Hand-over after the visit to the co-packer, packing hall 2

They run their own lines and their own fitters repair them. Two people a shift still stack cartons by hand, and they want a palletizing robot arm, complete with its gripper, at the end of each line. Counting similar customers, we plan 100 arms a year. The arm should cost us no more than €24,000 to make, without the control cabinet.

**The work**
- Closed cartons from 300 x 200 to 600 x 400 mm, up to 35 kg. They stand tight together on the pallet, so only their tops can be reached.
- 50 kg at the tool flange, gripper included.
- Carton centres lie 1,100 to 2,050 mm from the arm's turning axis, and up to 145° to either side of straight ahead. Carton tops lie 150 to 1,450 mm above the floor.
- 400 cartons an hour, two shifts, each set down within 2 mm and turned by 90° where the pattern asks for it.

**The place**
- Whatever is bolted down must fit 1,250 x 900 mm of concrete floor, with M20 anchors and no pit.
- The ceiling is 2,600 mm up.
- The truck that brings it in allows 900 kg.
- Supply is 400 V three-phase, with 5.75 kW of drive power in all, and air at 0.6 MPa.
- The hall is dry, with carton dust everywhere.

**What it must fit**
- They own other grippers, so the tool flange must be ISO 9409-1-100-6-M8.

**Safety and repair**
- The arm must not sink if power fails or if any one part of a drive's transmission breaks.
- A held carton must stay on if power or air fails.
- Their fitters are not electricians. They must be able to renew the drives' wear parts with hand tools and without opening an electrical terminal. They will grease whatever needs it.

Processes and suppliers are open.

# The design

**What the pallet asks of the wrist**

The wrist needs 950 mm of horizontal travel, 1,300 mm of vertical travel and 290° of swing, always with the carton level. Four axes do that. The wrist itself will weigh about 16 kg, so I carry 66 kg at the arm's tip. The hard cases are full reach at full speed, and an overrun into the end stops.

**Why two slides move the arm**

A gantry loses to the ceiling. Its vertical ram must rise by its own 1,300 mm stroke above a 1,450 mm stack, which makes 2,750 mm. A jointed arm with a motor at the shoulder fits, but the payload alone puts 50 x 9.81 x 2.05 = 1,000 N m on that joint. It would need two large precision reducers, which works against the cost aim.

I choose a pantograph. One slide moves the front boom's foot D horizontally and the other moves the rear boom's foot A vertically. With a ratio of 5, the wrist moves six times as far as D and five times as far as A. Strokes of 215 and 320 mm become 1,290 and 1,600 mm. A ratio of 8 would shorten the lift stroke to 200 mm, but it would raise the static force from 3.2 to 5.2 kN and magnify play in the same measure.

The tip load pulls the lift carriage upward. A counterweight for the payload alone would be 5 x 50 = 250 kg. On top of an estimated 760 kg that breaks the 900 kg limit, so the motor carries the load.

**Screws, motors and what they must push**

- **Lift:** the tip needs 66 x 9.81 x 5 = 3.2 kN, plus the links and acceleration. A 2 kW servo gives 9.5 N m, times 1.5 through the belt, on a 10 mm lead: 9.0 kN before losses, 7.9 kN rated and 15.8 kN peak. The screw is 40 mm and its thrust bearing is rated at 27 kN.
- **Reach:** the payload's weight does not push this slide; only the links' weight and acceleration do. A 1.5 kW servo on a 32 mm screw gives 5.9 kN rated.
- **Speed:** both slides run at 222 mm/s, which is 1.3 m/s across and 1.1 m/s up at the wrist.
- **Guides:** each carriage rides on two size 30 rails with four runners.

The motors' own brakes cannot help if a belt breaks. A second brake therefore sits on each screw. The lift's 32 N m holds 32 x 2π / 0.01 = 20 kN.

**Turning the waist without loading the reducer**

At full reach, load and speed the stop must take an estimated 1.15 kJ, which means 2 x 1,150 / 2.06² = 540 kg m² of arm and payload. A 1.5 kW servo drives a hollow 101:1 reducer through a 24:36 belt, 151.5:1 in all, for 118°/s. The controller's 1,500 N m peak gives 2.8 rad/s².

The reducer should not carry the arm as well. A slewing ring with a 315 mm raceway takes weight and tilting. The reducer's output passes its torque through a 1.9 mm flex plate, which yields along the axis. All supply leads rise through the hollow middle.

One degree past ±165° a lug meets a block that slides with its bar between two polyurethane buffers. The estimated blow is 66 kN. It lands 52 mm above the bar, so each half of the bar sees 1.7 kN m. At 35 mm diameter that is 410 MPa before the screw hole is counted, hence heat-treated 42CrMo4, which yields near 750 MPa; the hole's notch is still to be worked out.

**Plate and tube instead of castings**

At 100 arms a year, patterns for base, frame, booms and forearm would weigh on every arm. The cost aim decides for thermally cut plate and sawn tube, welded and then machined where bearings and rails sit. The shapes follow from that: flat plates, few bends, and bores cut in line after welding. The lift rails need one true plane, so their 19 mm back plate is milled alone, then screwed and pinned to the frame.

The booms are S355 tube, 100 x 80 x 4, with 19 mm cheeks. The lift buffers take 200 J in 12 mm, which is 33 kN if the force rises evenly; I allow 40 kN because polyurethane stiffens. If all of it went through the arm at its steepest lean, the rear tube would see 6.9 kN x 0.72 m = 5.0 kN m where the cheeks end, or about 150 MPa of bending.

The wrist is welded aluminium, since every kilogram there counts five times at the lift screw.

**One pivot, repeated**

All seven main joints of the arm turn on a 40 mm journal and two 32008 taper roller bearings. Plain bushes would be cheaper, but their play would reach the carton. One bearing and one seal size also keep the fitters' shelf small. Shafts are 42CrMo4. In the links a cap with one screw clamps each set; at the carriages a cover on a shim sets each bearing.

**Keeping the carton level**

Two rods and a triangle at the elbow hold the wrist level, which saves a motor. The tool axis lies 150 mm ahead of the pivot, so the static moment is 97 N m. A small carton under one bar hangs 120 mm off that axis and can add 35 x 9.81 x 0.12 = 41 N m. At the worst angle the rod's lever is 124 mm, which gives 1.1 kN. The 1,400 mm rod, 25 x 2.5 tube, buckles at about 12 kN.

A 750 W servo on a 50:1 planetary reducer turns the gripper with 100 N m rated.

**Holding cartons by their tops**

Jaws have no room between tight cartons, so the gripper uses suction. Two extruded bars carry 54 cups of 36 mm. At 0.6 bar of vacuum each holds 61 N. The smallest carton covers twelve of them: 730 N, twice the weight of 35 kg. Uncovered cups close themselves. The valve latches, and non-return valves keep the vacuum if air fails.

**Leads across moving joints**

Power, signal, air and earth each have over a metre of free length in the pedestal to share the waist's twist, and are clamped before their lower ends. Leads up the arm are held on both sides of each joint, with a loop between. At the wrist, gripper cable and hose form three-turn coils round the reducer.

**Building it and repairing it**

The pedestal is built with reducer and stop, then the slewing ring and frame go on. The clamp ring under the reducer is tightened last, through a hatch, once the reducer has found the ring's axis. Motors and screws go in. The booms and the complete lift slide are joined on the bench and enter from the rear. Forearm, wrist, rods and gripper follow, then the covers.

To change the waist belt, with the covers off and the motor slid in, a fitter undoes two plugs, an earth lug, a hose union and the seat plate's two screws, and passes the belt over the leads. Nineteen small grease nipples serve pivots, runners and nuts; the slewing ring has its own.

**Check against the brief**

- **Payload:** 35 kg cartons, 50 kg with gripper: the lift's force and the suction are enough for a straight lift by the figures above; fast swings and the whole load path are to be tested. The gripper comes to about 15 kg as drawn, which uses up the 50 kg, so it must be weighed, and lightened if it is over. As the swing reaches full speed, 2.05 m out, 8.7 m/s² outward and 2.8 x 2.05 = 5.7 m/s² along the swing make 10.4 together. With a friction of 0.5, the smallest carton at 35 kg would then need 343 + 35 x 10.4 / 0.5 = 1,070 N and slip from twelve cups. So it hangs under one bar, on 21 cups, and the controller slows its swing until they hold twice the need, which costs time.
- **Reach:** 990 to 2,280 mm: met. **Cup height:** 50 to 1,650 mm: met at every reach. **Swing:** ±165°: met.
- **Turning cartons:** met, ±165° at the wrist. It must undo up to 145° of swing, and can make the 90° turn back towards its middle.
- **400 an hour (9 s each):** to be tested. Four vertical moves of 0.8 m take 3.7 s, two 110° swings 3.3 s and gripping about 1 s: 8.0 s. For the smallest carton at 35 kg, 21 cups hold twice the need up to (21 x 61 / 2 - 343) x 0.5 / 35 = 4.2 m/s². That allows 66°/s and 90°/s², so its swing takes 110 / 66 + 66 / 90 = 2.4 s and the cycle about 8.8 s. At 145° it takes 9.6 s: missed, unless the buyer can place the pick-up so that swings average 110°, which is still to be asked.
- **2 mm placing:** to be tested. Play of 0.05 mm in the reach slide becomes 0.3 mm.
- **Footing:** 1,120 x 780 mm, eight M20 anchors, no pit: met. **Ceiling:** met, the hose arch stays below 2,300 mm.
- **Mass:** about 760 kg by estimate, to be weighed.
- **Supply:** 400 V, and 1.5 + 1.5 + 2 + 0.75 = 5.75 kW: met. Air at 0.6 MPa: met.
- **Tool flange:** bolt circle, pilot, recess and dowel hole follow the standard. A dowel pressed into the flange would keep out grippers that bring their own, so it sits in the gripper plate. The recess is 15 mm deep and free for 9 mm before it meets screw heads; at 13 mm it would be free for only 7. Their other grippers are to be tried.
- **No sinking:** met if power fails. For a broken belt, how fast the controller drops the screw brakes is to be tested. Missed for a broken ball screw, nut or thrust bearing, which nothing backs up. A spring-applied brake on the lift carriage must grip a bar of its own on the back plate when a sensor there sees the carriage run away, for the runners leave only 33 mm of rail between them. Its force, its room and the arm's drop are to be worked out.
- **Carton stays on:** met for power; for air, to be tested on porous board.
- **Repair without terminals:** missed for the waist belt, whose change undoes an earth connection, for the wrist motor's cable, and for the power and signal trunks, which twist with the waist. The waist's earth must pass through the power plug, on a contact that closes first and opens last. The plug's 20 A contacts are too small for that 10 mm² lead, so a larger contact and the lead's way to it are to be worked out. With glands at the terminal box, a fitter would have to open it for a new screw brake or for the wrist motor's cable, which flexes with the arm, so these three leads have keyed plugs there. But the wrist cable's plug is 27 mm across and the conduit's glands sit in 25.5 mm holes, so a new cable does not go in with its plug on. The conduit, its glands and their nuts must be of the kind that opens lengthwise, and the two tabs that hold them slotted to the edge. The trunks' upper plugs, 46 mm and over 63 mm across, do not pass the 34 mm cable tube, so each needs one whose wired insert does. The other wear parts are to be tried by a fitter. Room at the waist belt is tight too, because the reach motor lets the seat plate rise only about 44 mm.
- **Two shifts and dust:** to be tested. The runners have wipers, but the housing needs an open slot for the booms. Sixteen hours a day turn the lift screw 6,400 x 64 = 410,000 times; the life of screws, thrust bearings and welded booms is to be worked out.
- **Cost:** not costed; a priced parts list must be held against the €24,000 before release. Welded plate, catalogue drives and the single pivot size serve it.

Three weak spots remain. The wrist has no hard stop or switch, so a wrong zero can wind up its leads; an 8 mm pin sets that zero, but a stop just past ±165° must be added. Without a counterweight, the lift motor works even at rest. And on its two upper eyebolts alone the robot hangs nose down, so it is lifted on four legs. Its four eyes come and go with one matched sling, so that nobody can hook on to two; the model shows the upper two in place.

The model below has neither the carriage brake, nor the earth's way through the power plug, nor the conduit that opens, nor the slimmer trunk plugs, nor the wrist's stop yet, and all five block its release.

design.py (build123d, millimetres) builds the pieces and their assembly, and ends with product, the parts list, where each made piece names the folder of its shop programs. Its other words: bodies: what moves as one, the first standing still; joins: how the copies of a body hold; joints: a tree, each at 0 in the pose drawn; loops: pins that close a linkage; couples: gears, screws, belts and cables; cables: drawn only; order: each copy with the way it comes from, and how far; show: about six seconds of the product at work; stands: false if it is held, hung or bolted down; mounted: what a wall, door or bench holds; yearly: how many are made in a year; spec: the ratings, loads, sizes and flows of such a product; drives: what moves each axis; tools: tool points with their payload; unit: two parts of one bought reducer or screw; tolerances: datums, sizes and fits that matter, by piece. Part 1 of 5:

FILE: design.py
"""Four-axis pantograph carton palletizer with a twin-bar suction gripper.

The arm points along -y. Pivot A rides on the lift carriage and D on the reach carriage; the short link joins D to B
on the rear boom; C is the forearm's tail, E the elbow and F the wrist, so that F = 6 D - 5 A."""

from functools import cache
from math import acos, atan2, cos, degrees, hypot, radians, sin, sqrt, tan

from build123d import *


# ---------------------------------------------------------------- stock and threads
T1, T2, FLEX_T, T3, T5, T6, T10, T13, T19, T25, T76 = 0.91, 1.52, 1.9, 3.04, 4.76, 6.35, 9.53, 12.7, 19.05, 25.4, 76.2  # stock gauges
PITCH = {3: 0.5, 4: 0.7, 5: 0.8, 6: 1, 8: 1.25, 10: 1.5, 12: 1.75, 16: 2, 20: 2.5}
CLEAR = {3: 3.4, 4: 4.5, 5: 5.5, 6: 6.6, 8: 9, 10: 11, 12: 13.5, 16: 17.5, 20: 22}
LEAD_IN = 0.6
SLIP = 0.03  # comes off a shaft that is pushed into its bore by hand
TIGHT, CUP_TIGHT = 0.02, 0.04  # come off a bore that a ball bearing (N7) or a taper bearing's cup (P7) is pressed into
SHOULDER = 2  # the height of a milled edge that locates a part
DOWEL_D, DOWEL_L, BIG_DOWEL_D, BIG_DOWEL_L = 8, 20, 10, 30  # pressed into one piece, a slip fit in the other
WELD_GAP = 0.2  # a side, between pieces that are set into each other and welded


def polar(r, angle, about=(0, 0)):
    return about[0] + r * cos(radians(angle)), about[1] + r * sin(radians(angle))


def bolt_circle(d, count, first=0):
    return [polar(d / 2, first + k * 360 / count) for k in range(count)]


def corners(x, y, about=(0, 0)):
    return [(about[0] + i * x, about[1] + j * y) for i in (1, -1) for j in (1, -1)]


# ---------------------------------------------------------------- pantograph; pivots are (y, z)
BOOM, FOREARM, RATIO = 1100, 1400, 5
HEEL, TAIL = BOOM / RATIO, FOREARM / RATIO  # AB and CE
BOOM_ANGLE, FOREARM_ANGLE = 82, -2  # from +y toward +z
LIFT_Y, REACH_Z = 180, 750  # the lines on which A and D travel
REACH_ENDS, LIFT_ENDS = (-205, 10), (505, 825)  # the links stay clear with both slides at the end of their buffers' stroke
WAIST_SWING = WRIST_SWING = 165
A = (LIFT_Y, REACH_Z + polar(TAIL, FOREARM_ANGLE)[1] - polar(HEEL, BOOM_ANGLE)[1])
B = polar(HEEL, BOOM_ANGLE, A)
C = polar(BOOM, BOOM_ANGLE, B)
D = polar(-TAIL, FOREARM_ANGLE, B)
E = polar(BOOM, BOOM_ANGLE, D)
F = polar(-FOREARM, FOREARM_ANGLE, E)

# ---------------------------------------------------------------- floor plate and pedestal
FLOOR_W, FLOOR_L, FLOOR_Y = 1120, 780, 75
ANCHORS = corners(170, 350, (0, FLOOR_Y)) + corners(400, 350, (0, FLOOR_Y))  # for M20 floor anchors
JACKS = corners(500, 350, (0, FLOOR_Y))  # M16 levelling screws
FLOOR_BORE, FLOOR_EARTH, INNER_EARTH = 330, (460, 410), (0, -177)
BASE_W, BASE_BORE = 470, 380
BASE_BOLTS = corners(195, 195)
BASE_TOP = 2 * T25
DRUM_D, DRUM_TOP, DRUM_SEAM = 440, 222, 160
HATCH_ANGLE, HATCH_SPAN, HATCH_Z = 245, 46, (60, 206)
DRUM_WINDOWS = [(90, 50, 58, 98), (HATCH_ANGLE, 30, 66, 132)]  # (angle, span, from z, to z), to the connector box and behind the hatch
HATCH_SCREWS = [(HATCH_ANGLE + i * 19.5, z) for i in (1, -1) for z in (76, 190)]  # (angle, z)
DRAIN_D, DRAINS = 12, [(5, 64), (275, 64)]  # (angle, z)
DECK_TOP, DECK_BORE = 174, 280
BOX_W, BOX_REAR, BOX_TOP, BOX_BEND, INLET_Z = 260, 285, 106, 6, 77
SOCKETS = [(-55, INLET_Z, 51.5), (60, INLET_Z, 41.5)]  # (x, z, half the screws' pitch): power is size 16B and signals 10B, so the leads cannot be swapped
SOCKET_W, SOCKET_CUTOUT_W, SOCKET_SCREW_W = 43, 35, 32
AIR_INLET = (-BOX_W / 2, 245, INLET_Z)

# ---------------------------------------------------------------- waist stop
# The lug meets a block that rides on a bar between two buffers. At full reach, load and speed one buffer takes 1.15 kJ in 35 mm, 29 % of its length, with 66 kN.
STOP_R, STOP_Z, STOP_BAR_D, STOP_BAR_L = 261, 155, 35, 390  # bright bar, h9
STOP_BORE, STOP_GUIDE = STOP_BAR_D + 0.1, STOP_BAR_D + 0.5
STOP_W, STOP_L, STOP_H, STOP_TOP, STOP_SCREW = 50, 75, 108, 216, 8
WAIST_BUFFER_D, WAIST_BUFFER_L, WAIST_PRELOAD = 80, 120, 1
STOP_SEAT_X, STOP_OUTER_X, STOP_ROOT_Y = STOP_W / 2 + WAIST_BUFFER_L - WAIST_PRELOAD, 178, 208
STOP_LUG_R, STOP_LUG_L, LUG_H, LUG_ANGLE = 249.5, 45, 42, 6  # a wedge, so that it lies flat on the block at the end of the stroke
LUG_MEETS, LIMIT_ANGLE = 180 - WAIST_SWING - 1, 180 - WAIST_SWING - 2  # its inner edge lands one degree past the limit
LUG_W = 2 * (STOP_LUG_R - STOP_LUG_L / 2) * tan(radians(LUG_MEETS)) - STOP_W / cos(radians(LUG_MEETS)) + STOP_LUG_L * tan(radians(LUG_ANGLE))
STOP_RIB_L, STOP_RIB_H, STOP_RIB_Y = 440, 45, -226
WAIST_SENSORS = [polar(STOP_R, a) for a in (90, 270 + LIMIT_ANGLE, 270 - LIMIT_ANGLE)]  # each sees the head of the block's screw: at zero, and at the two limits

# ---------------------------------------------------------------- waist drive
RING_OD, RING_ID, RING_RACE, RING_H, RING_STEP = 408, 222, 315, 70, 10  # slewing ring 010.25.315
RING_OUTER_HOLES, RING_INNER_HOLES = bolt_circle(372, 20), bolt_circle(258, 20, 18)
RING_OUTER_BOLTS, RING_INNER_BOLTS = RING_OUTER_HOLES[::2], RING_INNER_HOLES[::2]  # every second hole takes a screw
DECK_DRAINS = RING_OUTER_HOLES[1::4]
RING_Z, RING_KEYHOLE = DECK_TOP - SHOULDER, polar(186, 225)  # the outer ring's screws pass under the keyhole in turn
DECK_SEAT, TABLE_SEAT = RING_OD + 0.2, RING_RACE - 1 + 0.2  # these recesses centre the outer and the inner ring to within the ring's own play
FLEX_D, FLEX_BORE, FLEX_BOLTS, CLAMP_D = 314, 72, bolt_circle(298, 12, 15), 150
NIPPLE_ANGLE, NIPPLE_Z, NIPPLE_HOLE = 135, RING_Z + RING_H / 2, 20
REDUCER_PILOT, REDUCER_BORE, REDUCER_SHAFT = 160, 44, 55
REDUCER_CASE_BOLTS, REDUCER_OUT_BOLTS = bolt_circle(196, 8, 22.5), bolt_circle(120, 8)
TABLE_Z = RING_Z + RING_H - SHOULDER
TABLE_TOP = TABLE_Z + T19
CABLE_TUBE_D, CABLE_TUBE_WALL, CABLE_TUBE_L = 40, 3, 184
TRUNKS = {"power": (-7, -2, 18), "signal": (9, -4, 12), "air": (4, 10, 10), "earth": (-6, 11.5, 7)}  # (x, y, diameter) in the cable tube
CABLE_TUBE_TOP = TABLE_TOP + 75
SEAT_POSTS = [(85, -160), (-85, -160)]

# ---------------------------------------------------------------- servos and belts
SERVO_FLANGE, SERVO_SPIGOT, SERVO_SHAFT, SERVO_REACH = 130, 110, 22, 55
SERVO_BOLTS = bolt_circle(145, 4, 45)
SERVO_L, LIFT_SERVO_L = 202, 216
SMALL_TEETH, LARGE_TEETH, BELT_PITCH, BELT_W, PULLEY_W = 24, 36, 8, 25, 32  # HTD 8M
SHORT_CENTRES, LONG_CENTRES = 159.3, 199.4  # belts of 560 and 640
MOTOR_PLATE_W, MOTOR_PLATE_RIM = 140, 20
MOTOR_SLOTS, WAIST_SLOTS = corners(58, 94.5, (0, 11.5)), corners(35, 82)
SLOT_SLACK, SLOT_TIGHT = 11, 3  # a motor slides in until its belt lifts over the flanges, and out to tension it
POST_L, LONG_POST_L, POST_STUD, POST_SOCKET = 61, 74, (10, 15, 7.7, 2.5), (10, 20)  # (thread, length, neck, relief) and (thread, depth)
MOTOR_Z = TABLE_TOP + POST_L + T13
WAIST_MOTOR = (SHORT_CENTRES, 0)

# ---------------------------------------------------------------- slides
RAIL_X, RAIL_W, RAIL_H, RAIL_PITCH = 150, 28, 26, 80  # profile rail size 30
RUNNER_W, RUNNER_L, RUNNER_H, RUNNER_BOLTS = 60, 97, 45, corners(20, 20)
REACH_RAIL_L, REACH_RAIL_Y, LIFT_RAIL_L, LIFT_RAIL_Z = 460, -100, 590, 590
REACH_RAIL_HOLES, LIFT_RAIL_HOLES = ([(k - (n - 1) / 2) * RAIL_PITCH for k in range(n)] for n in (6, 8))
REACH_RUNNERS, LIFT_RUNNERS = corners(RAIL_X, 50), corners(RAIL_X, 65, (0, -75))  # from D and from A
BLOCK_H, BLOCK_L, BLOCK_FOOT, BLOCK_R, BLOCK_NECK, BLOCK_X, BLOCK_MID = 70, 144, 30, 48, 40, 79, 13
BLOCK_BOLT, BLOCK_DOWEL, BLOCK_COVER_T, BLOCK_COVER_BOLTS = 58, 22, 6, bolt_circle(82, 4, 45)
BLOCK_BOLTS, BLOCK_DOWELS = corners(BLOCK_X + BLOCK_MID, BLOCK_BOLT), corners(BLOCK_X + BLOCK_MID, BLOCK_DOWEL)
BUFFER_D, BUFFER_L, BUFFER_STUD, OVERTRAVEL = 50, 40, 12, 5  # 12 of stroke take 200 J; the runners are then still on their rails
REACH_BUFFER_D, REACH_BUFFERS = 40, [(96, 586), (-96, 586)]  # (x, z), beside the rail bearers; a pair takes 250 J with 21 kN each
REACH_STRIKER_W, REACH_STRIKER_H = 36, 95
STRIKE_T, STRIKE_SINK, STRIKE_X = 12, 8.5, (-55, -180)  # the pads that meet the lower and the upper lift buffer
REACH_CARRIAGE_W, REACH_CARRIAGE_L, LIFT_CARRIAGE_W, CARRIAGE_T, RUNNER_SINK = 420, 170, 410, 18.6, 8.6
LIFT_CARRIAGE_Z = (TABLE_TOP + BUFFER_L + OVERTRAVEL + STRIKE_T - LIFT_ENDS[0], 74)
REACH_DECK, LIFT_DECK = REACH_Z - BLOCK_H, LIFT_Y + BLOCK_H  # the faces that the shaft blocks stand on
REACH_RAIL_Z, LIFT_RAIL_Y = REACH_DECK - CARRIAGE_T - RUNNER_H, LIFT_DECK + CARRIAGE_T + RUNNER_H
LEAD, SCREW_Z, LIFT_SCREW = 10, 595, (-161, 198)
REACH_SCREW_D, LIFT_SCREW_D, REACH_NUT_D, LIFT_NUT_D, NUT_FLANGE = 32, 40, 50, 63, 14  # DIN 69051 nuts
REACH_NUT_HOLES = [polar(32.5, a) for a in (45, 135, 225, 315, 0, 180)]
LIFT_NUT_HOLES = [polar(39, a) for a in (15, 165, 195, 345, 45, 135, 225, 315)]
REACH_NUT_BOLTS, LIFT_NUT_BOLTS = REACH_NUT_HOLES[:4], LIFT_NUT_HOLES[:4]
REACH_NUT_PORT, LIFT_NUT_PORT, RUNNER_PORT_Z, PORT_DEPTH = (0, 25), (0, -29), 35, 7  # for M6 grease nipples
REACH_HOUSING, REACH_HOUSING_Y = (85, 105, 75), -43  # wide, high, long; its front face from D
REACH_HOUSING_BOLTS = corners(28, 20, (0, REACH_HOUSING_Y + REACH_HOUSING[2] / 2))
LIFT_HOUSING, LIFT_HOUSING_Z = (94, 92, 76), -108
LIFT_HOUSING_BOLTS, LIFT_HOUSING_DOWELS = [(33, 38), (-33, 13), (-33, 63)], [(-33, 38), (-13, 38)]  # the dowels carry the lift's force in shear
THRUST_BORE, THRUST_D, THRUST_W, THRUST_Z, THRUST_LIP = 25, 57, 28, -2, 47  # ZKLN 2557; heights from the face of its plate
FIXED_D, FIXED_L, FIXED_FLANGE_D, FIXED_FLANGE, FIXED_COVER, FIXED_BOLTS = 66, 31, 98, 7, 6, bolt_circle(82, 4, 45)
LOCK_NUT_D, LOCK_NUT_H = 38, 9  # KMK 5
FLOATING_D, FLOATING_FLANGE, FLOATING_BOLTS = 57, 11, bolt_circle(70, 4, 45)  # FF20
BRAKE_D, BRAKE_H, BRAKE_BOLTS, REACH_BRAKE_D, REACH_BRAKE_H = 128, 51, bolt_circle(112, 3, 30), 84, 22
REACH_MOTOR_Z, LIFT_MOTOR = SCREW_Z - SHORT_CENTRES, (LIFT_SCREW[0], LIFT_SCREW[1] - LONG_CENTRES)
LIFT_BUFFER = (STRIKE_X[0], LIFT_DECK + CARRIAGE_T / 2)
STOOL_Z, STOOL_POSTS = TABLE_TOP + LONG_POST_L, [(x, y) for x in (60, -60) for y in (35, -42)]
BRACKET_Z = LIFT_ENDS[1] + LIFT_CARRIAGE_Z[1] + STRIKE_T + OVERTRAVEL + BUFFER_L
BRACKET_BOLTS, BRACKET_DOWELS, BRACKET_BUFFER = (-28, 10, 48), (-9, 29), (STRIKE_X[1] - LIFT_SCREW[0], 64)
BRACKET_SIDE_DOWELS, BRACKET_SIDE_GAP, BRACKET_DOWEL_DEPTH = [(14, T25 / 2), (44, T25 / 2)], 2, 20  # (y, z) in its left edge
SIDE_DOWEL_THREAD, SIDE_DOWEL_TAP = 6, 10  # ISO 8735
SENSOR_X, SENSOR_L, SENSOR_GAP = 195, 70, 2
DOG_AHEAD = 8  # from a reach limit to its sensor: the rim of the dog's head trips it past the limit and short of the buffer
REACH_SENSORS = [REACH_ENDS[0] - DOG_AHEAD, REACH_ENDS[1] + DOG_AHEAD]
EDGE_AHEAD = 4  # from the carriage's edge at a lift limit to its sensor, which likewise trips past the limit and short of the buffer
LIFT_SENSORS = [LIFT_ENDS[0] + LIFT_CARRIAGE_Z[0] - EDGE_AHEAD, LIFT_ENDS[1] + LIFT_CARRIAGE_Z[1] + EDGE_AHEAD]

# ---------------------------------------------------------------- waist frame
FRAME_X, FRAME_FRONT, MID_Y = 232, -312, 87
FRAME_REAR, SIDE_REAR = LIFT_RAIL_Y - SHOULDER + T19, LIFT_RAIL_Y - 3  # the back plate's outer face; the sides end short of its seat
FRAME_FOOT, FRAME_BELT_LINE, FRAME_TOP, TABLE_FRONT = 316, 885, 1066, -272
BEARER_W, BEARER_H = 36, 53
CAP_W, CAP_L = 82, 74
BACK_BAR_W, BACK_BAR_T, BACK_BAR_L, BACK_BAR_BOLTS = 25, 30, 760, [140 * k - 350 for k in range(6)]
EYEBOLT = (190, 265)  # M16, 700 kg each; for a level lift on four legs, two more replace the front levelling bolts
FRAME_EARTH, MIDDLE_EARTH, REAR_EARTH, SHELL_EARTH = (-200, 345), (-20, 445), (50, 400), (60, 600)  # (x, z)
BOARD, BOARD_AT, BOARD_HOLES, BOARD_LIFT = (130, 100, 1.6), (155, 450), corners(60, 45), 8
BOARD_PLUGS = {"trunk": (0, 37), "button": (-56, 18), "gripper": (40, 0),
               **{f"encoder {k}": (20 * k - 60, 0) for k in range(1, 5)}, **{f"sensor {k}": (16 * k - 64, -32) for k in range(1, 8)}}
TRUNK_PLUG_SCREWS = 63.5  # D-sub, 37 ways
HOOD_W, HOOD_L, HOOD_Z, HOOD_SCREWS = 144, 60, 66, [(50, 80), (-50, 80)]  # from the board's middle
DUCT, DUCT_AT, DUCT_SCREWS = (260, 40, 40), (-40, -205), [(100, 0), (-100, 0)]
TERMINALS_AT, TERMINAL_SCREWS, TERMINALS_H, GLAND_H = (-155, 450), [(0, 68), (0, -68)], 45, 14
GLANDS = {"waist": (-30, -44, 11), "reach": (-15, -14, 11), "lift": (5, 20, 11)}  # (x, y, cable)
LEAD_SOCKETS = {"wrist": (33, 45, 9, 23, 1), "brake": (36, 8, 6, 16, 0.75), "reach brake": (-32, 22, 6, 16, 0.75)}  # (x, y, cable, thread, pitch), for leads that the fitters renew
POWER_PLUG_AT, POWER_PLUG_M, POWER_PLUG_L = (20, -38), 40, 55
BOX_SOCKETS = [(*POWER_PLUG_AT, POWER_PLUG_M, 1.5), *[(x, y, d, pitch) for x, y, _, d, pitch in LEAD_SOCKETS.values()]]

# ---------------------------------------------------------------- main pivots: one size, on two 32008 taper roller bearings
JOURNAL, SLEEVE, BEARING_D, BEARING_W, CUP_W, SHOULDER_D, SEAL_W = 40, 50, 68, 19, 14.5, 60, 7
CAGE_ROOM, CONE_SPACER_D = 4, 46  # DIN 5418: the cage stands out of the cone's small end
HUB_D, HUB_END_D, HUB_L, HUB_SEAT = 90, 82, 96, 21
FORK = 50  # half the gap between a fork's cheeks
FORK_OUT, PIVOT_FLANGE_D, PIVOT_OUT = FORK + T19, 84, 77
PIVOT_BOLTS = bolt_circle(68, 4, 45)
CONE_FACE, SHAFT_END, CAP_GAP = HUB_SEAT + BEARING_W, 62, 2  # the gap takes up the welded fork's width
TRUNNION_SHOULDER = BLOCK_X + SEAL_W + 1
TRUNNION_END = TRUNNION_SHOULDER + BEARING_W
BLOCK_T, BLOCK_PORT = TRUNNION_END - T1 - BLOCK_X, SEAL_W + 2.5  # a shim makes up the rest; grease enters between seal and cup
NIPPLE_WAY = 18  # for the grease gun

# ---------------------------------------------------------------- booms, link and forearm
TUBE_W, TUBE_D, TUBE_WALL, TUBE_R, TUBE_GAP = 2 * FORK, 80, 4, 8, 158
TUBE_L = BOOM - 2 * TUBE_GAP
CHEEK_W, CHEEK_BEVEL, CHEEK_L, TAIL_CHEEK_L, HEEL_CHEEK_L = 96, 12, 270, 225, 600
FOREARM_W, FOREARM_R, FOREARM_PEAK, FOREARM_BEND = 90, 50, (-230, 94), 6
SIDE_X = FOREARM_W / 2 - T5
LINK_WAIST = 64
VENT_D, FOREARM_VENT = 12, (-1230, -25)  # along the forearm from E

# ---------------------------------------------------------------- levelling linkage
ROD_X, REAR_PIN, FRONT_PIN = 128, (200, 70), (-170, 160)  # the pins from E, D or F
ROD_D, ROD_WALL, PLUG_AT, PLUG_COLLAR, PLUG_L = 25, 2.5, 44, 12, 36
PIN_D, EYE_W, EYE_RING_D, ROD_RING_W, CLIP_GROOVE, CLIP_T, PIN_TIP = 16, 21, 22, 4.8, 12, 1.3, 3.5
EYE_PLAY, PIN_PLAY = 0.2, 0.6  # beside an eye, and under a clip on the welded triangle
STUD_AF, STUD_SHANK, STUD_M, STUD_RELIEF, STUD_END = 36, 22, 20, 4, 32
STUD_L = ROD_X - EYE_W / 2 - FORK_OUT
TRIANGLE_GAP = EYE_W + 2 * (ROD_RING_W + EYE_PLAY)
STUD_GRIP, PIN_GRIP = EYE_W + EYE_PLAY, TRIANGLE_GAP + 2 * T6 + PIN_PLAY
TRIANGLE_R, TRIANGLE_TIP_R, TRIANGLE_BAR = 42, 22, 14
ELBOW_JOURNAL, ELBOW_NECK, ELBOW_BEARING_D, ELBOW_BEARING_W = 25, 32, 52, 15  # 6205
ELBOW_HUB_D, ELBOW_HUB_END_D, ELBOW_HUB_L = 70, 64, 50
LUG_X = ROD_X + EYE_W / 2 + STUD_L
CONDUIT_D, CONDUIT_TIES = 28, [(155, 45), (365, 22), (730, 0), (1040, 0)]  # (along the front rod from the wrist, degrees outward from its top)

# ---------------------------------------------------------------- wrist
WRIST_AXIS, WRIST_NOSE, WRIST_HEEL, WRIST_HALF, NOSE_H, EAR_R = 150, 178, 58, 50, 150, 26
WRIST_FLOOR_W, WRIST_FLOOR_REAR = 146, 88
WRIST_Y, WRIST_Z = F[0] - WRIST_AXIS, F[1] - WRIST_HALF - T19
GEAR_PILOT, GEAR_FLANGE_D, GEAR_FLANGE_T, GEAR_UP, GEAR_DOWN = 105, 135, 9, 75, 40
GEAR_BOLTS, GEAR_OUT_BOLTS, GEAR_OUT_BORE = bolt_circle(121, 6, 30), bolt_circle(50, 6), 31.5
WRIST_SERVO_BOLTS, WRIST_SERVO_L = bolt_circle(90, 4, 45), 148  # 80 flange
ARM_SCREWS, ARM_W, ARM_RISE, ARM_REACH, ARM_ANGLE = [(9, -86), (-9, -86)], 40, 115, 192, 70
TOOL_D, TOOL_DISC, TOOL_H = 140, 14, 24
TOOL_PILOT, TOOL_PILOT_H, TOOL_RECESS, TOOL_RECESS_H = 125, 8, 63, 15  # ISO 9409-1-100-6-M8; the recess is 9 deep to the screws' heads
TOOL_BOLTS, TOOL_DOWEL, CENTRING_D, CENTRING_H = bolt_circle(100, 6, 30), (50, 0), 66, 5
ZERO_HOLE = (28, -77)  # an 8 mm pin through wrist floor and gripper plate masters the wrist
TOOL_Z = WRIST_Z - GEAR_DOWN - TOOL_H

# ---------------------------------------------------------------- gripper; heights from the tool flange
GRIPPER_TURN, GRIPPER_PLATE = 6, (220, 230)
PROFILE, SLOT_W, SLOT_LIP, SLOT_ROOM, SLOT_DEPTH, PROFILE_BORE = 40, 8.2, 4.3, 20, 13, 6.8
LONG_X, LONG_L, CROSS_Y, CROSS_L = 90, 400, 180, 460
PLATE_BOLTS, PROFILE_SINK_D, PROFILE_SINK = corners(LONG_X, 90), 13.5, 15
BAR_X, BAR_W, BAR_H, BAR_L, BAR_WALL, BAR_SKIN, BAR_RIB = 120, 130, 55, 388, 4, 8, 7
GASKET_T, GASKET_FITTED, GASKET_RING_D = 3, 2, 7  # foam, squeezed by a third down to its distance rings
BAR_SCREWS = corners(BAR_W / 2 - 7, BAR_H / 2 - 7)
CUPS, CUP_D, CUP_H = [(i * 42, j * 43) for i in (-1, 0, 1) for j in range(-4, 5)], 36, 44
EJECTOR_X, EJECTOR_SCREWS, EJECTOR = 35, (50, -50), (30, 130, 33)
VALVE_AT, VALVE_SCREWS, VALVE = (LONG_X, 143, -T13), [(0, 15), (0, -15)], (30, 46, 28)
LONG_Z, CROSS_Z, BAR_Z = -T13 - PROFILE / 2, -T13 - 1.5 * PROFILE, -T13 - 2 * PROFILE - BAR_H / 2

# ---------------------------------------------------------------- cable fixings; a saddle's place is (its first screw, the angle of its leads)
SADDLE_W, SADDLE_H, SADDLE_THREAD, LEAD_GRIP = 14, 14, 8, 0.3  # saddles, clamps and glands squeeze their leads by this much
ARM_LEADS, ARM_PITCH = {"air": (-11, 10), "motor": (11, 9), "encoder": (21, 7), "gripper": (30, 7)}, 40  # (across from the first screw, diameter); the second screw
NOSE_LEADS, NOSE_PITCH = {"gripper": (-10, 7), "motor": (11, 9), "encoder": (21, 7)}, 30
HOSE_LEAD, CABLE_LEAD, BRAKE_LEAD, SENSOR_LEADS = ARM_LEADS["air"], (10, 7), (10, 6), [(7, 4), (12, 4), (17, 4)]
CLAMP_BAR_Y, TRUNK_CLAMP, TRUNK_CLAMP_SCREWS = 140, (42, 30, 33), [(13, 0), (-13, 0)]  # DIN 3015-1, group 2
TRUNK_CLAMP_X, CLAMP_BAR_Z = {"power": SOCKETS[0][0], "signal": SOCKETS[1][0], "air": -100}, INLET_Z + TRUNK_CLAMP[2] / 2
FLOOR_SADDLE = (*polar(180, 300), 30)
TABLE_SADDLES = [(60, 210, -70), (205, 125, -90), (205, -125, -90)]  # under the waist's belt, and outside its motor's posts
BACK_SADDLES = [(190, 820, -90), (190, 630, -90), (190, 440, -90), (122, 320, 180)]
BRAKE_SADDLES, MIDDLE_SADDLE = [(64, 860, -90), (64, 700, -90), (-15, 640, 0)], (-60, 430, -90)
FRAME_SADDLE, FRAME_UNION = (-135, 694, -90), (-160, 636, 90)
BOOM_SADDLES = [(x, 22, 0) for x in (170, 392, 614)]  # on the tube's left face
PAD_X, CHEEK_PADS, FOREARM_PAD = 92, [(215, 22, 0), (BOOM - 205, 0, 0)], (-112, 11, 180)  # from D and from E; the pads hold the loops clear of cheeks and caps
HOSE_SADDLES, FOREARM_UNION = [*[(x, -14, 180) for x in (-440, -650, -860)], (-1160, 40, 90)], (-1070, -11, 180)
HOSE_UNION_D, HOSE_UNION_L, HOSE_UNION_Y = 18, 46, -14
FITTING_M, FITTING_D, FITTING_L, FITTING_STUD, FITTING_NUT = 25, 36, 32, 12, 6  # the conduit's glands
FOREARM_TAB, FOREARM_TAB_OUT, ROD_TAB_X, ROD_TAB_OUT = (-300, 45), 28, 64, 33
NOSE_SADDLES, NOSE_TWIN = [(300, 90), (195, 110)], (205, 26)  # (angle, z)
NECK_SADDLE_R, NECK_SADDLE_ANGLES = 91, (130, 110)  # under the wrist's floor, and on the gripper plate
COIL_R, COIL_TOP, COIL_PITCH, COIL_TURNS = {"gripper": 63, "air": 72}, 47, 10, 3  # the gripper's leads round the wrist's reducer

# ---------------------------------------------------------------- housing
SHELL_X, SHELL_CHAMFER, SHELL_BEND, SHELL_SEAM, SLOT_X, LIP_X = 262, 25, 8, 0.3, 145, 212
SHELL_FRONT, SHELL_REAR, SHELL_BOTTOM, SHELL_TOP, SILL_FRONT, SILL_REAR = -382, 427, 226, 1078, 695, 770
SHELL_OUTLINE = [(SHELL_FRONT, 862), (SHELL_FRONT, 347), (-276, SHELL_BOTTOM), (336, SHELL_BOTTOM),
                 (SHELL_REAR, 371), (SHELL_REAR, 937), (379, SHELL_TOP), (110, SHELL_TOP)]
VENT_Y, VENT_Z, VENT_L, VENT_W = 31, (332, 380, 428), 184, 8
BUTTON, SIDE_SCREW, FRONT_SCREW = (53, 467), (305, 282), (19, 622)
REAR_SCREWS = [(19, 400), (19, 570)]
CAP_Z = SHELL_TOP - T2 - T19
BACK_BAR_AT = (FRAME_X - BACK_BAR_W / 2, CAP_Z - BACK_BAR_L / 2)  # (x, z)
COVER_BRACKET_W, COVER_BRACKET_H, COVER_BRACKET_BOLT = 120, 30, 96
STANDOFF_AF, STANDOFF_STUD, STANDOFF_SOCKET = 17, (8, 9.5, 6.2, 1.5), (6, 11)
SIDE_STANDOFF_L, REAR_STANDOFF_L = SHELL_X - T2 - FRAME_X - T10, SHELL_REAR - T2 - FRAME_REAR

X, Y, Z = Vector(1, 0, 0), Vector(0, 1, 0), Vector(0, 0, 1)
UP, DOWN = (Align.CENTER, Align.CENTER, Align.MIN), (Align.CENTER, Align.CENTER, Align.MAX)


# ================================================================ features
def holes(d, points, depth=None, on=Plane.XY):
    with Locations(on), Locations(*points):
        Hole(d / 2, depth)


def tapped(d, points, depth, on=Plane.XY):
    """Blind threads, drilled three pitches deeper."""
    holes(d, points, depth, on)
    holes(d - PITCH[d], points, depth + 3 * PITCH[d], on)


def level(z):
    return Plane.XY.offset(z)


def outline(points, on=Plane.XY, radius=0):
    with BuildSketch(on) as sketch:
        Polygon(*points)
        if radius:
            fillet(sketch.vertices(), radius)
    return sketch.sketch


def steps(*lengths):
    """The half section of a stepped round body, from rows of (diameter, from z, to z)."""
    with BuildSketch(Plane.XZ) as sketch:
        for d, z0, z1 in lengths:
            with Locations((0, min(z0, z1))):
                Rectangle(d / 2, abs(z1 - z0), align=(Align.MIN, Align.MIN))
    return sketch.sketch


def rims(part, *circles):
    """The round edges about the z axis that are given as (diameter, z)."""
    return [e for e in part.edges().filter_by(GeomType.CIRCLE)
            if any(abs(2 * e.radius - d) < 0.01 and (e.arc_center - Z * z).length < 0.01 for d, z in circles)]


def nearest(sketch, *points):
    return [sketch.vertices().sort_by_distance((*p, 0))[0] for p in points]


def mirrored(half):
    return [*half, *[(-x, y) for x, y in reversed(half)]]


def beside(points, by):
    """A line of points moved square to itself, to its left."""
    normals = [Z.cross(Vector(b) - Vector(a)).normalized() for a, b in zip(points, points[1:])]
    pairs = zip([normals[0], *normals], [*normals, normals[-1]])
    return [tuple(Vector(p) + (m + n) * (by / (1 + m.dot(n))))[:2] for p, (m, n) in zip(points, pairs)]


def bent(points, t, radius):
    """The section of a bent strip, t thick to the left of a line of points, with its inside radius."""
    other = beside(points, t)
    with BuildSketch() as sketch:
        Polygon(*points, *reversed(other))
        for a, b, c, twin in zip(points, points[1:], points[2:], other[1:]):
            left = (Vector(b) - Vector(a)).cross(Vector(c) - Vector(b)).Z > 0
            fillet(nearest(sketch, twin), radius if left else radius + t)
            fillet(nearest(sketch, b), radius + t if left else radius)
    return sketch.sketch


def touch(point, centre, r, side):
    """Where a line from a point touches a circle."""
    dx, dy = point[0] - centre[0], point[1] - centre[1]
    return polar(r, degrees(atan2(dy, dx) + side * acos(r / hypot(dx, dy))), centre)


def wrapped(*circles):
    """The outline that a band takes round circles (centre, radius), given anticlockwise."""
    points = []
    for (a, ra), (b, rb) in zip(circles, [*circles[1:], circles[0]]):
        way = degrees(atan2(b[1] - a[1], b[0] - a[0]) - acos((ra - rb) / hypot(b[0] - a[0], b[1] - a[1])))
        points += [polar(ra, way, a), polar(rb, way, b)]
    with BuildSketch() as sketch:
        Polygon(*points)
        for centre, r in circles:
            with Locations(centre):
                Circle(r)
    return sketch.sketch


def saddle_holes(saddles, pitch=0):
    """The screws of saddles; pitch: how far to the left of the first one the second stands."""
    return [polar(across, angle + 90, (x, y)) for x, y, angle in saddles for across in {0, pitch}]


def radial(angle):
    """The upright plane through the z axis at an angle."""
    return Plane.XZ.rotated((0, 0, angle))


# ================================================================ floor plate and pedestal
def make_floor_plate():
    with BuildPart() as part:
        with BuildSketch(), Locations((0, FLOOR_Y)):
            RectangleRounded(FLOOR_W, FLOOR_L, 10)
        extrude(amount=T25)
        holes(CLEAR[20], ANCHORS)
        holes(20, BASE_BOLTS)
        holes(16, JACKS)
        holes(FLOOR_BORE, [(0, 0)])
        tapped(6, [FLOOR_EARTH, INNER_EARTH], 13, level(T25))
        tapped(4, saddle_holes([FLOOR_SADDLE]), SADDLE_THREAD, level(T25))
    return part.part


def make_base_plate():
    with BuildPart() as part:
        with BuildSketch():
            RectangleRounded(BASE_W, BASE_W, 15)
            Circle(BASE_BORE / 2, mode=Mode.SUBTRACT)
        extrude(amount=T25)
        holes(CLEAR[20], BASE_BOLTS)
    return part.part


def wall_section(r0, r1, z0, z1, angle):
    return outline([(r0, z0), (r1, z0), (r1, z1), (r0, z1)], radial(angle))


def wall_holes(d, places, r=DRUM_D / 2):
    for angle, z in places:
        holes(d, [(0, 0)], 15, Plane((*polar(r, angle), z), z_dir=(*polar(1, angle), 0)))


def make_drum():
    r = DRUM_D / 2
    with BuildPart() as part:
        revolve(wall_section(r - T6, r, BASE_TOP, DRUM_TOP, DRUM_SEAM + 0.05), revolution_arc=359.9)
        for angle, span, low, high in DRUM_WINDOWS:
            revolve(wall_section(r - 10, r + 10, low, high, angle - span / 2), revolution_arc=span, mode=Mode.SUBTRACT)
        wall_holes(6, HATCH_SCREWS)
        wall_holes(DRAIN_D, DRAINS)
        wall_holes(NIPPLE_HOLE, [(NIPPLE_ANGLE, NIPPLE_Z)])  # for the grease gun
    return part.part


def make_hatch():
    with BuildPart() as part:
        revolve(wall_section(DRUM_D / 2, DRUM_D / 2 + T2, *HATCH_Z, HATCH_ANGLE - HATCH_SPAN / 2), revolution_arc=HATCH_SPAN)
        wall_holes(CLEAR[6], HATCH_SCREWS)
    return part.part


def make_deck():
    with BuildPart() as part:
        Cylinder(DRUM_D / 2 - T6 - WELD_GAP, T25, align=UP)
        holes(DECK_BORE, [(0, 0)])
        holes(DECK_SEAT, [(0, 0)], SHOULDER, level(T25))
        holes(FLEX_D + 2, [(0, 0)], SHOULDER + FLEX_T, level(T25))
        chamfer(rims(part, (DECK_SEAT, T25)), LEAD_IN)
        holes(16, RING_OUTER_BOLTS)
        holes(8, FLEX_BOLTS)
        holes(8.5, DECK_DRAINS)
    return part.part


def make_flex_plate():
    """Passes the reducer's torque to the deck and gives way along the axis, 4 kN a millimetre, so the slewing ring alone bears the arm."""
    with BuildPart() as part:
        Cylinder(FLEX_D / 2, FLEX_T, align=DOWN)
        holes(FLEX_BORE, [(0, 0)])
        holes(CLEAR[12], REDUCER_OUT_BOLTS)
        holes(CLEAR[8], FLEX_BOLTS)
    return part.part


def make_clamp_ring():
    """Its screws are tightened last, through the hatch, once the reducer has found the slewing ring's axis."""
    with BuildPart() as part:
        Cylinder(CLAMP_D / 2, T13, align=DOWN)
        holes(FLEX_BORE, [(0, 0)])
        holes(CLEAR[12], REDUCER_OUT_BOLTS)
    return part.part


BOX_FRONT = sqrt((DRUM_D / 2) ** 2 - (BOX_W / 2 - T5) ** 2)


def make_box_wall():
    x, rear = BOX_W / 2, Plane.XZ.offset(-BOX_REAR)
    with BuildPart() as part:
        extrude(Pos(0, 0, BASE_TOP) * bent([(x, BOX_FRONT), (x, BOX_REAR), (-x, BOX_REAR), (-x, BOX_FRONT)], T5, BOX_BEND), BOX_TOP - BASE_TOP)
        with BuildSketch(rear):
            for *at, half in SOCKETS:
                with Locations(tuple(at)):
                    RectangleRounded(2 * half - 17, SOCKET_CUTOUT_W, 3)
        extrude(amount=T5, mode=Mode.SUBTRACT)
        holes(20, [(0, 0)], T5, Plane(AIR_INLET, z_dir=-X))
        holes(4, [p for *at, half in SOCKETS for p in corners(half, SOCKET_SCREW_W / 2, at)], T5, rear)
    return part.part


def make_box_lid():
    x, rear = BOX_W / 2 - T5 - WELD_GAP, BOX_REAR - T5 - WELD_GAP
    with BuildPart() as part:
        with BuildSketch() as sketch:
            Polygon((-x, 150), (x, 150), (x, rear), (-x, rear))
            fillet(nearest(sketch, (x, rear), (-x, rear)), BOX_BEND)
            Circle(DRUM_D / 2 + WELD_GAP, mode=Mode.SUBTRACT)
        extrude(amount=T5)
    return part.part


def make_clamp_bar():
    """Spans the drum. The trunks are clamped under it, so that the waist's twist and pull end ahead of the connectors."""
    with BuildPart() as part:
        with BuildSketch():
            Circle(DRUM_D / 2 - T6 - WELD_GAP)
            with Locations((0, CLAMP_BAR_Y)):
                Rectangle(DRUM_D, TRUNK_CLAMP[1], mode=Mode.INTERSECT)
        extrude(amount=T6)
        holes(6, [p for x in TRUNK_CLAMP_X.values() for p in moved(TRUNK_CLAMP_SCREWS, (x, CLAMP_BAR_Y))])
    return part.part


def make_stop_bracket():
    """Seats a buffer, guides the bar, and leads their forces into the drum where the deck backs it."""
    seat, outer, root, tip = STOP_SEAT_X, STOP_OUTER_X, STOP_ROOT_Y, STOP_R + WAIST_BUFFER_D / 2
    with BuildPart() as part:
        with BuildSketch() as sketch:
            Polygon((90, 100), (outer, 100), (outer, tip - 16), (outer - 16, tip), (seat, tip), (seat, root), (90, root))
            fillet(nearest(sketch, (seat, root)), 12)
            Circle(DRUM_D / 2 + WELD_GAP, mode=Mode.SUBTRACT)
        extrude(amount=T76 / 2, both=True)
        holes(STOP_GUIDE, [(STOP_R, 0)], on=Plane.YZ)
        chamfer(part.edges().filter_by(GeomType.CIRCLE).sort_by(Axis.X)[-1], LEAD_IN)
    return part.part


def make_stop_block():
    """Its foot lies just over the connector box, which keeps it upright."""
    top = STOP_TOP - STOP_Z
    with BuildPart() as part:
        with Locations((0, top - STOP_H / 2)):
            Box(STOP_L, STOP_H, STOP_W)
        holes(STOP_BORE, [(0, 0)])
        chamfer(rims(part, (STOP_BORE, STOP_W / 2)), LEAD_IN)
        holes(CLEAR[STOP_SCREW], [(0, 0)], top, Plane.XZ.offset(-top))
    return part.part


def make_stop_bar():
    """Slides, greased, in both brackets, and takes the block's tilting moment with 450 MPa at most."""
    d, end = STOP_BAR_D, STOP_BAR_L / 2
    with BuildPart() as part:
        Cylinder(d / 2, STOP_BAR_L)
        chamfer(rims(part, (d, end), (d, -end)), 1)
        tapped(STOP_SCREW, [(0, 0)], 20, Plane.XZ.offset(-d / 2))
    return part.part


def make_stop_rib():
    """Stands on the turntable over the lug, and spreads its moment."""
    with BuildPart() as part:
        extrude(outline(mirrored([(STOP_RIB_L / 2, 0), (STOP_RIB_L / 2, 15), (STOP_RIB_L / 8, STOP_RIB_H)])), T13)
    return part.part


def make_stop_lug():
    y, flare = STOP_LUG_L / 2, STOP_LUG_L / 2 * tan(radians(LUG_ANGLE))
    with BuildPart() as part:
        extrude(outline(mirrored([(LUG_W / 2 + flare, -y), (LUG_W / 2 - flare, y)])), -LUG_H)
    return part.part


# ================================================================ waist frame; upright plates are drawn in (x, z) or (y, z)
def moved(points, by):
    return [(x + by[0], y + by[1]) for x, y in points]


POSTS = moved(WAIST_SLOTS, WAIST_MOTOR) + moved(MOTOR_SLOTS, LIFT_MOTOR) + SEAT_POSTS
LONG_POSTS = moved(STOOL_POSTS, LIFT_SCREW)
SIDE_DOWELS = moved(BRACKET_SIDE_DOWELS, (LIFT_SCREW[1], BRACKET_Z))


def make_turntable():
    x = FRAME_X + T10 + 2
    with BuildPart() as part:
        extrude(outline([(-x, TABLE_FRONT), (x, TABLE_FRONT), (x, FRAME_REAR), (-x, FRAME_REAR)], radius=10), T19)
        holes(REDUCER_PILOT, [(0, 0)])
        Cylinder(TABLE_SEAT / 2, SHOULDER, align=UP, mode=Mode.SUBTRACT)
        chamfer(rims(part, (REDUCER_PILOT, SHOULDER), (TABLE_SEAT, 0)), LEAD_IN)
        holes(26, [RING_KEYHOLE])
        holes(CLEAR[16], RING_INNER_BOLTS)
        holes(CLEAR[10], REDUCER_CASE_BOLTS)
        holes(10, [*POSTS, *LONG_POSTS, LIFT_BUFFER])
        holes(12, WAIST_SENSORS)
        holes(5, moved(DUCT_SCREWS, DUCT_AT))
        tapped(4, saddle_holes(TABLE_SADDLES), SADDLE_THREAD, level(T19))
    return part.part


def make_frame_side():
    column, sill, heel = SIDE_REAR - CAP_L, TABLE_TOP + 15, SIDE_SCREW[1] + 12
    with BuildPart() as part:
        with BuildSketch():
            Polygon((TABLE_FRONT + 10, TABLE_TOP), (FRAME_REAR, TABLE_TOP), (FRAME_REAR, heel), (SIDE_REAR, heel), (SIDE_REAR, FRAME_TOP), (column, FRAME_TOP),
                    (150, FRAME_BELT_LINE), (-240, FRAME_BELT_LINE), (FRAME_FRONT, 850), (FRAME_FRONT, FRAME_FOOT))
            with Locations((-100, 775)):
                SlotOverall(340, 120, mode=Mode.SUBTRACT)  # the shaft blocks' covers are reached through here
        extrude(amount=T10)
        # the motors go in and out through this window
        window = [(-200, sill), (152, sill), (152, 392), (MID_Y - 8, 392), (MID_Y - 8, 570), (-200, 570)]
        extrude(outline(window, radius=10), T10, mode=Mode.SUBTRACT)
        holes(8, [SIDE_SCREW])
        holes(BIG_DOWEL_D - TIGHT, SIDE_DOWELS)
        holes(4, saddle_holes([FRAME_SADDLE], ARM_PITCH) + saddle_holes([FRAME_UNION, *BRAKE_SADDLES]))
    return part.part


def make_back_bar():
    """Welded up the rear edge of a frame side, and then faced for the back plate."""
    with BuildPart() as part:
        Box(BACK_BAR_L, BACK_BAR_W, BACK_BAR_T, align=DOWN)
        holes(10, [(z, 0) for z in BACK_BAR_BOLTS])
        holes(BIG_DOWEL_D - TIGHT, [(0, 0)])
    return part.part


BACK_BOLTS = [(s * BACK_BAR_AT[0], BACK_BAR_AT[1] + z) for s in (1, -1) for z in BACK_BAR_BOLTS]
BACK_DOWELS, BACK_FOOT = mirrored([BACK_BAR_AT]), TABLE_TOP + 3
BRACKET_BACK_BOLTS, BRACKET_BACK_DOWELS = ([(LIFT_SCREW[0] + x, BRACKET_Z + T25 / 2) for x in row] for row in (BRACKET_BOLTS, BRACKET_DOWELS))
RAIL_SEAT, BAR_SEAT = (RAIL_X - RAIL_W / 2 - 6, RAIL_X + RAIL_W / 2), (FRAME_X - BACK_BAR_W - 2, FRAME_X)
BACK_SEATS = [*[(s * x0, s * x1, BACK_FOOT, CAP_Z) for s in (1, -1) for x0, x1 in (RAIL_SEAT, BAR_SEAT)], (-FRAME_X, -90, BRACKET_Z - 16, CAP_Z)]  # (x, x, z, z)


def make_back_plate():
    """Screwed and pinned to the frame. One milled plane takes the back bars, the top bracket and the rails, which lie against its shoulders."""
    x, gap, horn = FRAME_X - 1, 97, 180
    right, left = LIFT_RAIL_Z + LIFT_RAIL_L / 2 + 5, BRACKET_Z + T25 + 6  # the rear rod leans over the right shoulder
    with BuildPart() as part:
        with BuildSketch() as sketch:
            notch = [(horn, right), (gap, right), (gap, 600), (-gap, 600), (-gap, left), (-horn, left)]
            Polygon((-x, BACK_FOOT), (x, BACK_FOOT), (x, CAP_Z), (horn, CAP_Z), *notch, (-horn, CAP_Z), (-x, CAP_Z))
            fillet(nearest(sketch, *notch), 12)
            with Locations((0, 485)):
                RectangleRounded(200, 120, 25, mode=Mode.SUBTRACT)
            with Locations((0, 335)):
                RectangleRounded(200, 80, 25, mode=Mode.SUBTRACT)
        extrude(amount=T19)
        with BuildSketch(level(T19)):
            for x0, x1, z0, z1 in BACK_SEATS:
                with Locations(((x0 + x1) / 2, (z0 + z1) / 2)):
                    Rectangle(abs(x1 - x0), z1 - z0)
        extrude(amount=-SHOULDER, mode=Mode.SUBTRACT)
        holes(8, [(s * RAIL_X, LIFT_RAIL_Z + z) for s in (1, -1) for z in LIFT_RAIL_HOLES])
        holes(8, [(s * x, z) for s in (1, -1) for x, z in REAR_SCREWS])
        holes(6, mirrored([REAR_EARTH]))
        tapped(4, saddle_holes(BACK_SADDLES), SADDLE_THREAD)
        holes(12, [(SENSOR_X, z) for z in LIFT_SENSORS])
        holes(CLEAR[10], BACK_BOLTS)
        holes(CLEAR[12], BRACKET_BACK_BOLTS)
        holes(BIG_DOWEL_D + SLIP, BACK_DOWELS + BRACKET_BACK_DOWELS)
        on_housing = (LIFT_SCREW[0], A[1] + LIFT_HOUSING_Z)
        holes(18, moved(LIFT_HOUSING_BOLTS, on_housing))  # for the driver
        holes(12.5, moved(LIFT_HOUSING_DOWELS, on_housing))  # for the drift
    return part.part


def cross_plate_edge():
    """The right end of the front and the middle plate, with the notch for the rail bearer."""
    w, seat = BEARER_W / 2 + WELD_GAP, REACH_RAIL_Z - BEARER_H
    top = REACH_RAIL_Z - 10
    return [(FRAME_X, top), (RAIL_X + w, top), (RAIL_X + w, seat), (RAIL_X - w, seat), (RAIL_X - w, top)]

def make_front_plate():
    edge, top = cross_plate_edge(), SCREW_Z + 45
    with BuildPart() as part:
        with BuildSketch():
            Polygon(*mirrored([(FRAME_X, FRAME_FOOT), *edge, (112, edge[0][1]), (112, top)]))
            with Locations((0, REACH_MOTOR_Z + (SLOT_SLACK - SLOT_TIGHT) / 2)):
                RectangleRounded(SERVO_FLANGE + 6, SERVO_FLANGE + SLOT_SLACK + SLOT_TIGHT + 4, 10, mode=Mode.SUBTRACT)
            with Locations((0, SCREW_Z)):
                Circle(FIXED_D / 2, mode=Mode.SUBTRACT)
                Rectangle(REACH_SCREW_D + 4, 60, align=(Align.CENTER, Align.MIN), mode=Mode.SUBTRACT)  # the screw drops in here
        extrude(amount=T19)
        holes(8, moved(FIXED_BOLTS, (0, SCREW_Z)))
        holes(10, moved(MOTOR_SLOTS, (0, REACH_MOTOR_Z)) + REACH_BUFFERS)
        holes(6, [(s * COVER_BRACKET_BOLT, FRONT_SCREW[1]) for s in (1, -1)])
        holes(6, [FRAME_EARTH])
        tapped(3, moved(BOARD_HOLES, BOARD_AT), 8)
        tapped(5, moved(TERMINAL_SCREWS, TERMINALS_AT) + moved(HOOD_SCREWS, BOARD_AT), 10)
    return part.part


def make_middle_plate():
    edge = cross_plate_edge()
    notch = [(76, edge[0][1]), (76, 485), (42, 485), (42, SCREW_Z + 38)]  # the rear boom's cheeks swing through here
    with BuildPart() as part:
        with BuildSketch() as sketch:
            Polygon(*mirrored([(FRAME_X, 400), *edge, *notch]))
            fillet(nearest(sketch, *mirrored(notch)), 10)
        extrude(amount=T19)
        holes(FLOATING_D, [(0, SCREW_Z)])
        holes(6, [*moved(FLOATING_BOLTS, (0, SCREW_Z)), MIDDLE_EARTH])
        holes(10, REACH_BUFFERS)
        tapped(4, saddle_holes([MIDDLE_SADDLE]), SADDLE_THREAD)
    return part.part


def make_rail_bearer():
    with BuildPart() as part:
        Box(REACH_RAIL_L, BEARER_W, BEARER_H, align=DOWN)
        with Locations((0, RAIL_W / 2)):
            Box(REACH_RAIL_L, (BEARER_W - RAIL_W) / 2, SHOULDER, align=(Align.CENTER, Align.MIN, Align.MIN))  # the rail is pushed against this edge
        tapped(8, [(x, 0) for x in REACH_RAIL_HOLES], 19)
    return part.part


def make_column_cap():
    with BuildPart() as part:
        Box(CAP_W, CAP_L, T19, align=(Align.MAX, Align.MAX, Align.MIN))
        holes(16, [(EYEBOLT[0] - FRAME_X, EYEBOLT[1] - SIDE_REAR)])
    return part.part


def make_sensor_bar():
    with BuildPart() as part:
        extrude(outline([(-12, FRAME_FRONT), (12, FRAME_FRONT), (12, MID_Y + T19), (-12, MID_Y + T19)], radius=3), T5)
        holes(12, [(0, y) for y in REACH_SENSORS])
    return part.part


# ================================================================ drive mounts
def motor_plate(screws, angle):
    """angle: the way in which the motor slides to tension its belt."""
    slots = moved(screws, polar((SLOT_SLACK - SLOT_TIGHT) / 2, angle))
    rear, front = slots[0][1], slots[1][1]
    with BuildPart() as part:
        with BuildSketch():
            with Locations((0, (rear + front) / 2)):
                RectangleRounded(MOTOR_PLATE_W, rear - front + 2 * MOTOR_PLATE_RIM, 8)
            with Locations(*slots):
                SlotCenterToCenter(SLOT_SLACK + SLOT_TIGHT, CLEAR[10], rotation=angle, mode=Mode.SUBTRACT)
        extrude(amount=T13)
        holes(SERVO_SPIGOT, [(0, 0)])
        chamfer(rims(part, (SERVO_SPIGOT, T13)), LEAD_IN)
        holes(8, SERVO_BOLTS)
    return part.part


def make_motor_plate():
    with BuildPart() as part:
        add(motor_plate(MOTOR_SLOTS, -90))
        holes(FIXED_FLANGE_D + 4, [(0, SHORT_CENTRES - SLOT_SLACK)])  # clears the reach screw's bearing housing when it is slid in
    return part.part


def make_waist_motor_plate():
    return motor_plate(WAIST_SLOTS, 0)


def bush(d, bore, length, edge=LEAD_IN):
    with BuildPart() as part:
        Cylinder(d / 2, length, align=UP)
        holes(bore, [(0, 0)])
        chamfer(rims(part, (d, 0), (d, length)), edge)
    return part.part


def make_post():
    return standoff(POST_L, POST_STUD, POST_SOCKET)


def make_long_post():
    return standoff(LONG_POST_L, POST_STUD, POST_SOCKET)


def make_seat_plate():
    with BuildPart() as part:
        extrude(wrapped((SEAT_POSTS[0], 16), ((0, 0), 34), (SEAT_POSTS[1], 16)), T6)
        holes(CABLE_TUBE_D + 2 * WELD_GAP, [(0, 0)])
        holes(CLEAR[10], SEAT_POSTS)
    return part.part


def make_cable_tube():
    with BuildPart() as part:
        Cylinder(CABLE_TUBE_D / 2, CABLE_TUBE_L, align=DOWN)
        holes(CABLE_TUBE_D - 2 * CABLE_TUBE_WALL, [(0, 0)])
    return part.part


def make_screw_stool():
    with BuildPart() as part:
        extrude(outline([(-70, -55), (70, -55), (70, 48), (-70, 48)], radius=10), T19)
        holes(FIXED_D, [(0, 0)])
        chamfer(rims(part, (FIXED_D, 0)), LEAD_IN)
        holes(8, FIXED_BOLTS)
        holes(CLEAR[10], STOOL_POSTS)
    return part.part


def make_bearing_housing():
    with BuildPart() as part:
        revolve(steps((FIXED_FLANGE_D, -FIXED_FLANGE, 0), (FIXED_D - SLIP, 0, FIXED_L)))
        revolve(steps((THRUST_D, -FIXED_FLANGE, THRUST_Z + THRUST_W), (THRUST_LIP, 0, FIXED_L)), mode=Mode.SUBTRACT)
        chamfer(rims(part, (FIXED_D - SLIP, FIXED_L), (THRUST_D, -FIXED_FLANGE)), LEAD_IN)
        holes(CLEAR[8], FIXED_BOLTS)
    return part.part


def make_bearing_cover():
    """Its flange is screwed hard onto the housing. The spigot is faced to suit its bearing, and nips the outer ring against the lip by 0.05."""
    back, spigot = -FIXED_FLANGE - FIXED_COVER, THRUST_D - 0.1
    with BuildPart() as part:
        revolve(steps((FIXED_FLANGE_D, back, -FIXED_FLANGE), (spigot, back, THRUST_Z)))
        holes(THRUST_LIP, [(0, 0)])
        chamfer(rims(part, (FIXED_FLANGE_D, back), (spigot, THRUST_Z)), LEAD_IN)
        holes(CLEAR[8], FIXED_BOLTS)
    return part.part


BRACKET_R, BRACKET_REAR, BRACKET_STEP = BRAKE_D / 2 + 1, LIFT_RAIL_Y - LIFT_SCREW[1], (-44, 78)
BRACKET_LEFT = BRACKET_SIDE_GAP - FRAME_X - LIFT_SCREW[0]


def make_top_bracket():
    """Its rear edge is milled square to the bore, and pinned to the back plate; the step clears the back bar.
    Its left edge is pinned to the frame's side, so that the upper buffer's blow does not bend the back plate."""
    r, (x, y), rear = BRACKET_R, BRACKET_STEP, Plane.XZ.offset(-BRACKET_REAR)
    with BuildPart() as part:
        with BuildSketch() as sketch:
            Polygon((BRACKET_LEFT, -r), (r, -r), (r, BRACKET_REAR), (x, BRACKET_REAR), (x, y), (BRACKET_LEFT, y))
            fillet(nearest(sketch, (BRACKET_LEFT, -r), (r, -r)), 50)
            fillet(nearest(sketch, (x, y)), 5)
        extrude(amount=T25)
        holes(FLOATING_D, [(0, 0)])
        chamfer(rims(part, (FLOATING_D, 0)), LEAD_IN)
        holes(6, FLOATING_BOLTS + BRAKE_BOLTS)
        holes(10, [BRACKET_BUFFER])
        tapped(12, [(x, T25 / 2) for x in BRACKET_BOLTS], 26, rear)
        holes(BIG_DOWEL_D - TIGHT, [(x, T25 / 2) for x in BRACKET_DOWELS], BRACKET_DOWEL_DEPTH, rear)
        for at in BRACKET_SIDE_DOWELS:
            holes(BIG_DOWEL_D - TIGHT, [(0, 0)], BRACKET_DOWEL_DEPTH, Plane((BRACKET_LEFT, *at), z_dir=-X))
    return part.part


# ================================================================ carriages
def runner_holes(runners):
    return [p for at in runners for p in moved(RUNNER_BOLTS, at)]


def make_reach_carriage():
    with BuildPart() as part:
        with BuildSketch():
            RectangleRounded(REACH_CARRIAGE_W, REACH_CARRIAGE_L, 5)
        extrude(amount=CARRIAGE_T)
        holes(CLEAR[8], runner_holes(REACH_RUNNERS))
        holes(CLEAR[10], REACH_HOUSING_BOLTS)
        holes(12, BLOCK_BOLTS)
        holes(DOWEL_D - TIGHT, BLOCK_DOWELS)
        holes(8, [(-SENSOR_X, 0)])
    return part.part


def make_reach_striker():
    """Hangs under the carriage, beside the runners, and meets a buffer at each end of the slide."""
    with BuildPart() as part:
        with Locations((0, REACH_HOUSING_Y)):
            Box(REACH_STRIKER_W, REACH_HOUSING[2], REACH_STRIKER_H, align=(Align.CENTER, Align.MIN, Align.MAX))
        holes(18, [(0, BLOCK_DOWEL), (0, -BLOCK_DOWEL)], 6)  # room for the reamer of the dowels' holes
    return part.part
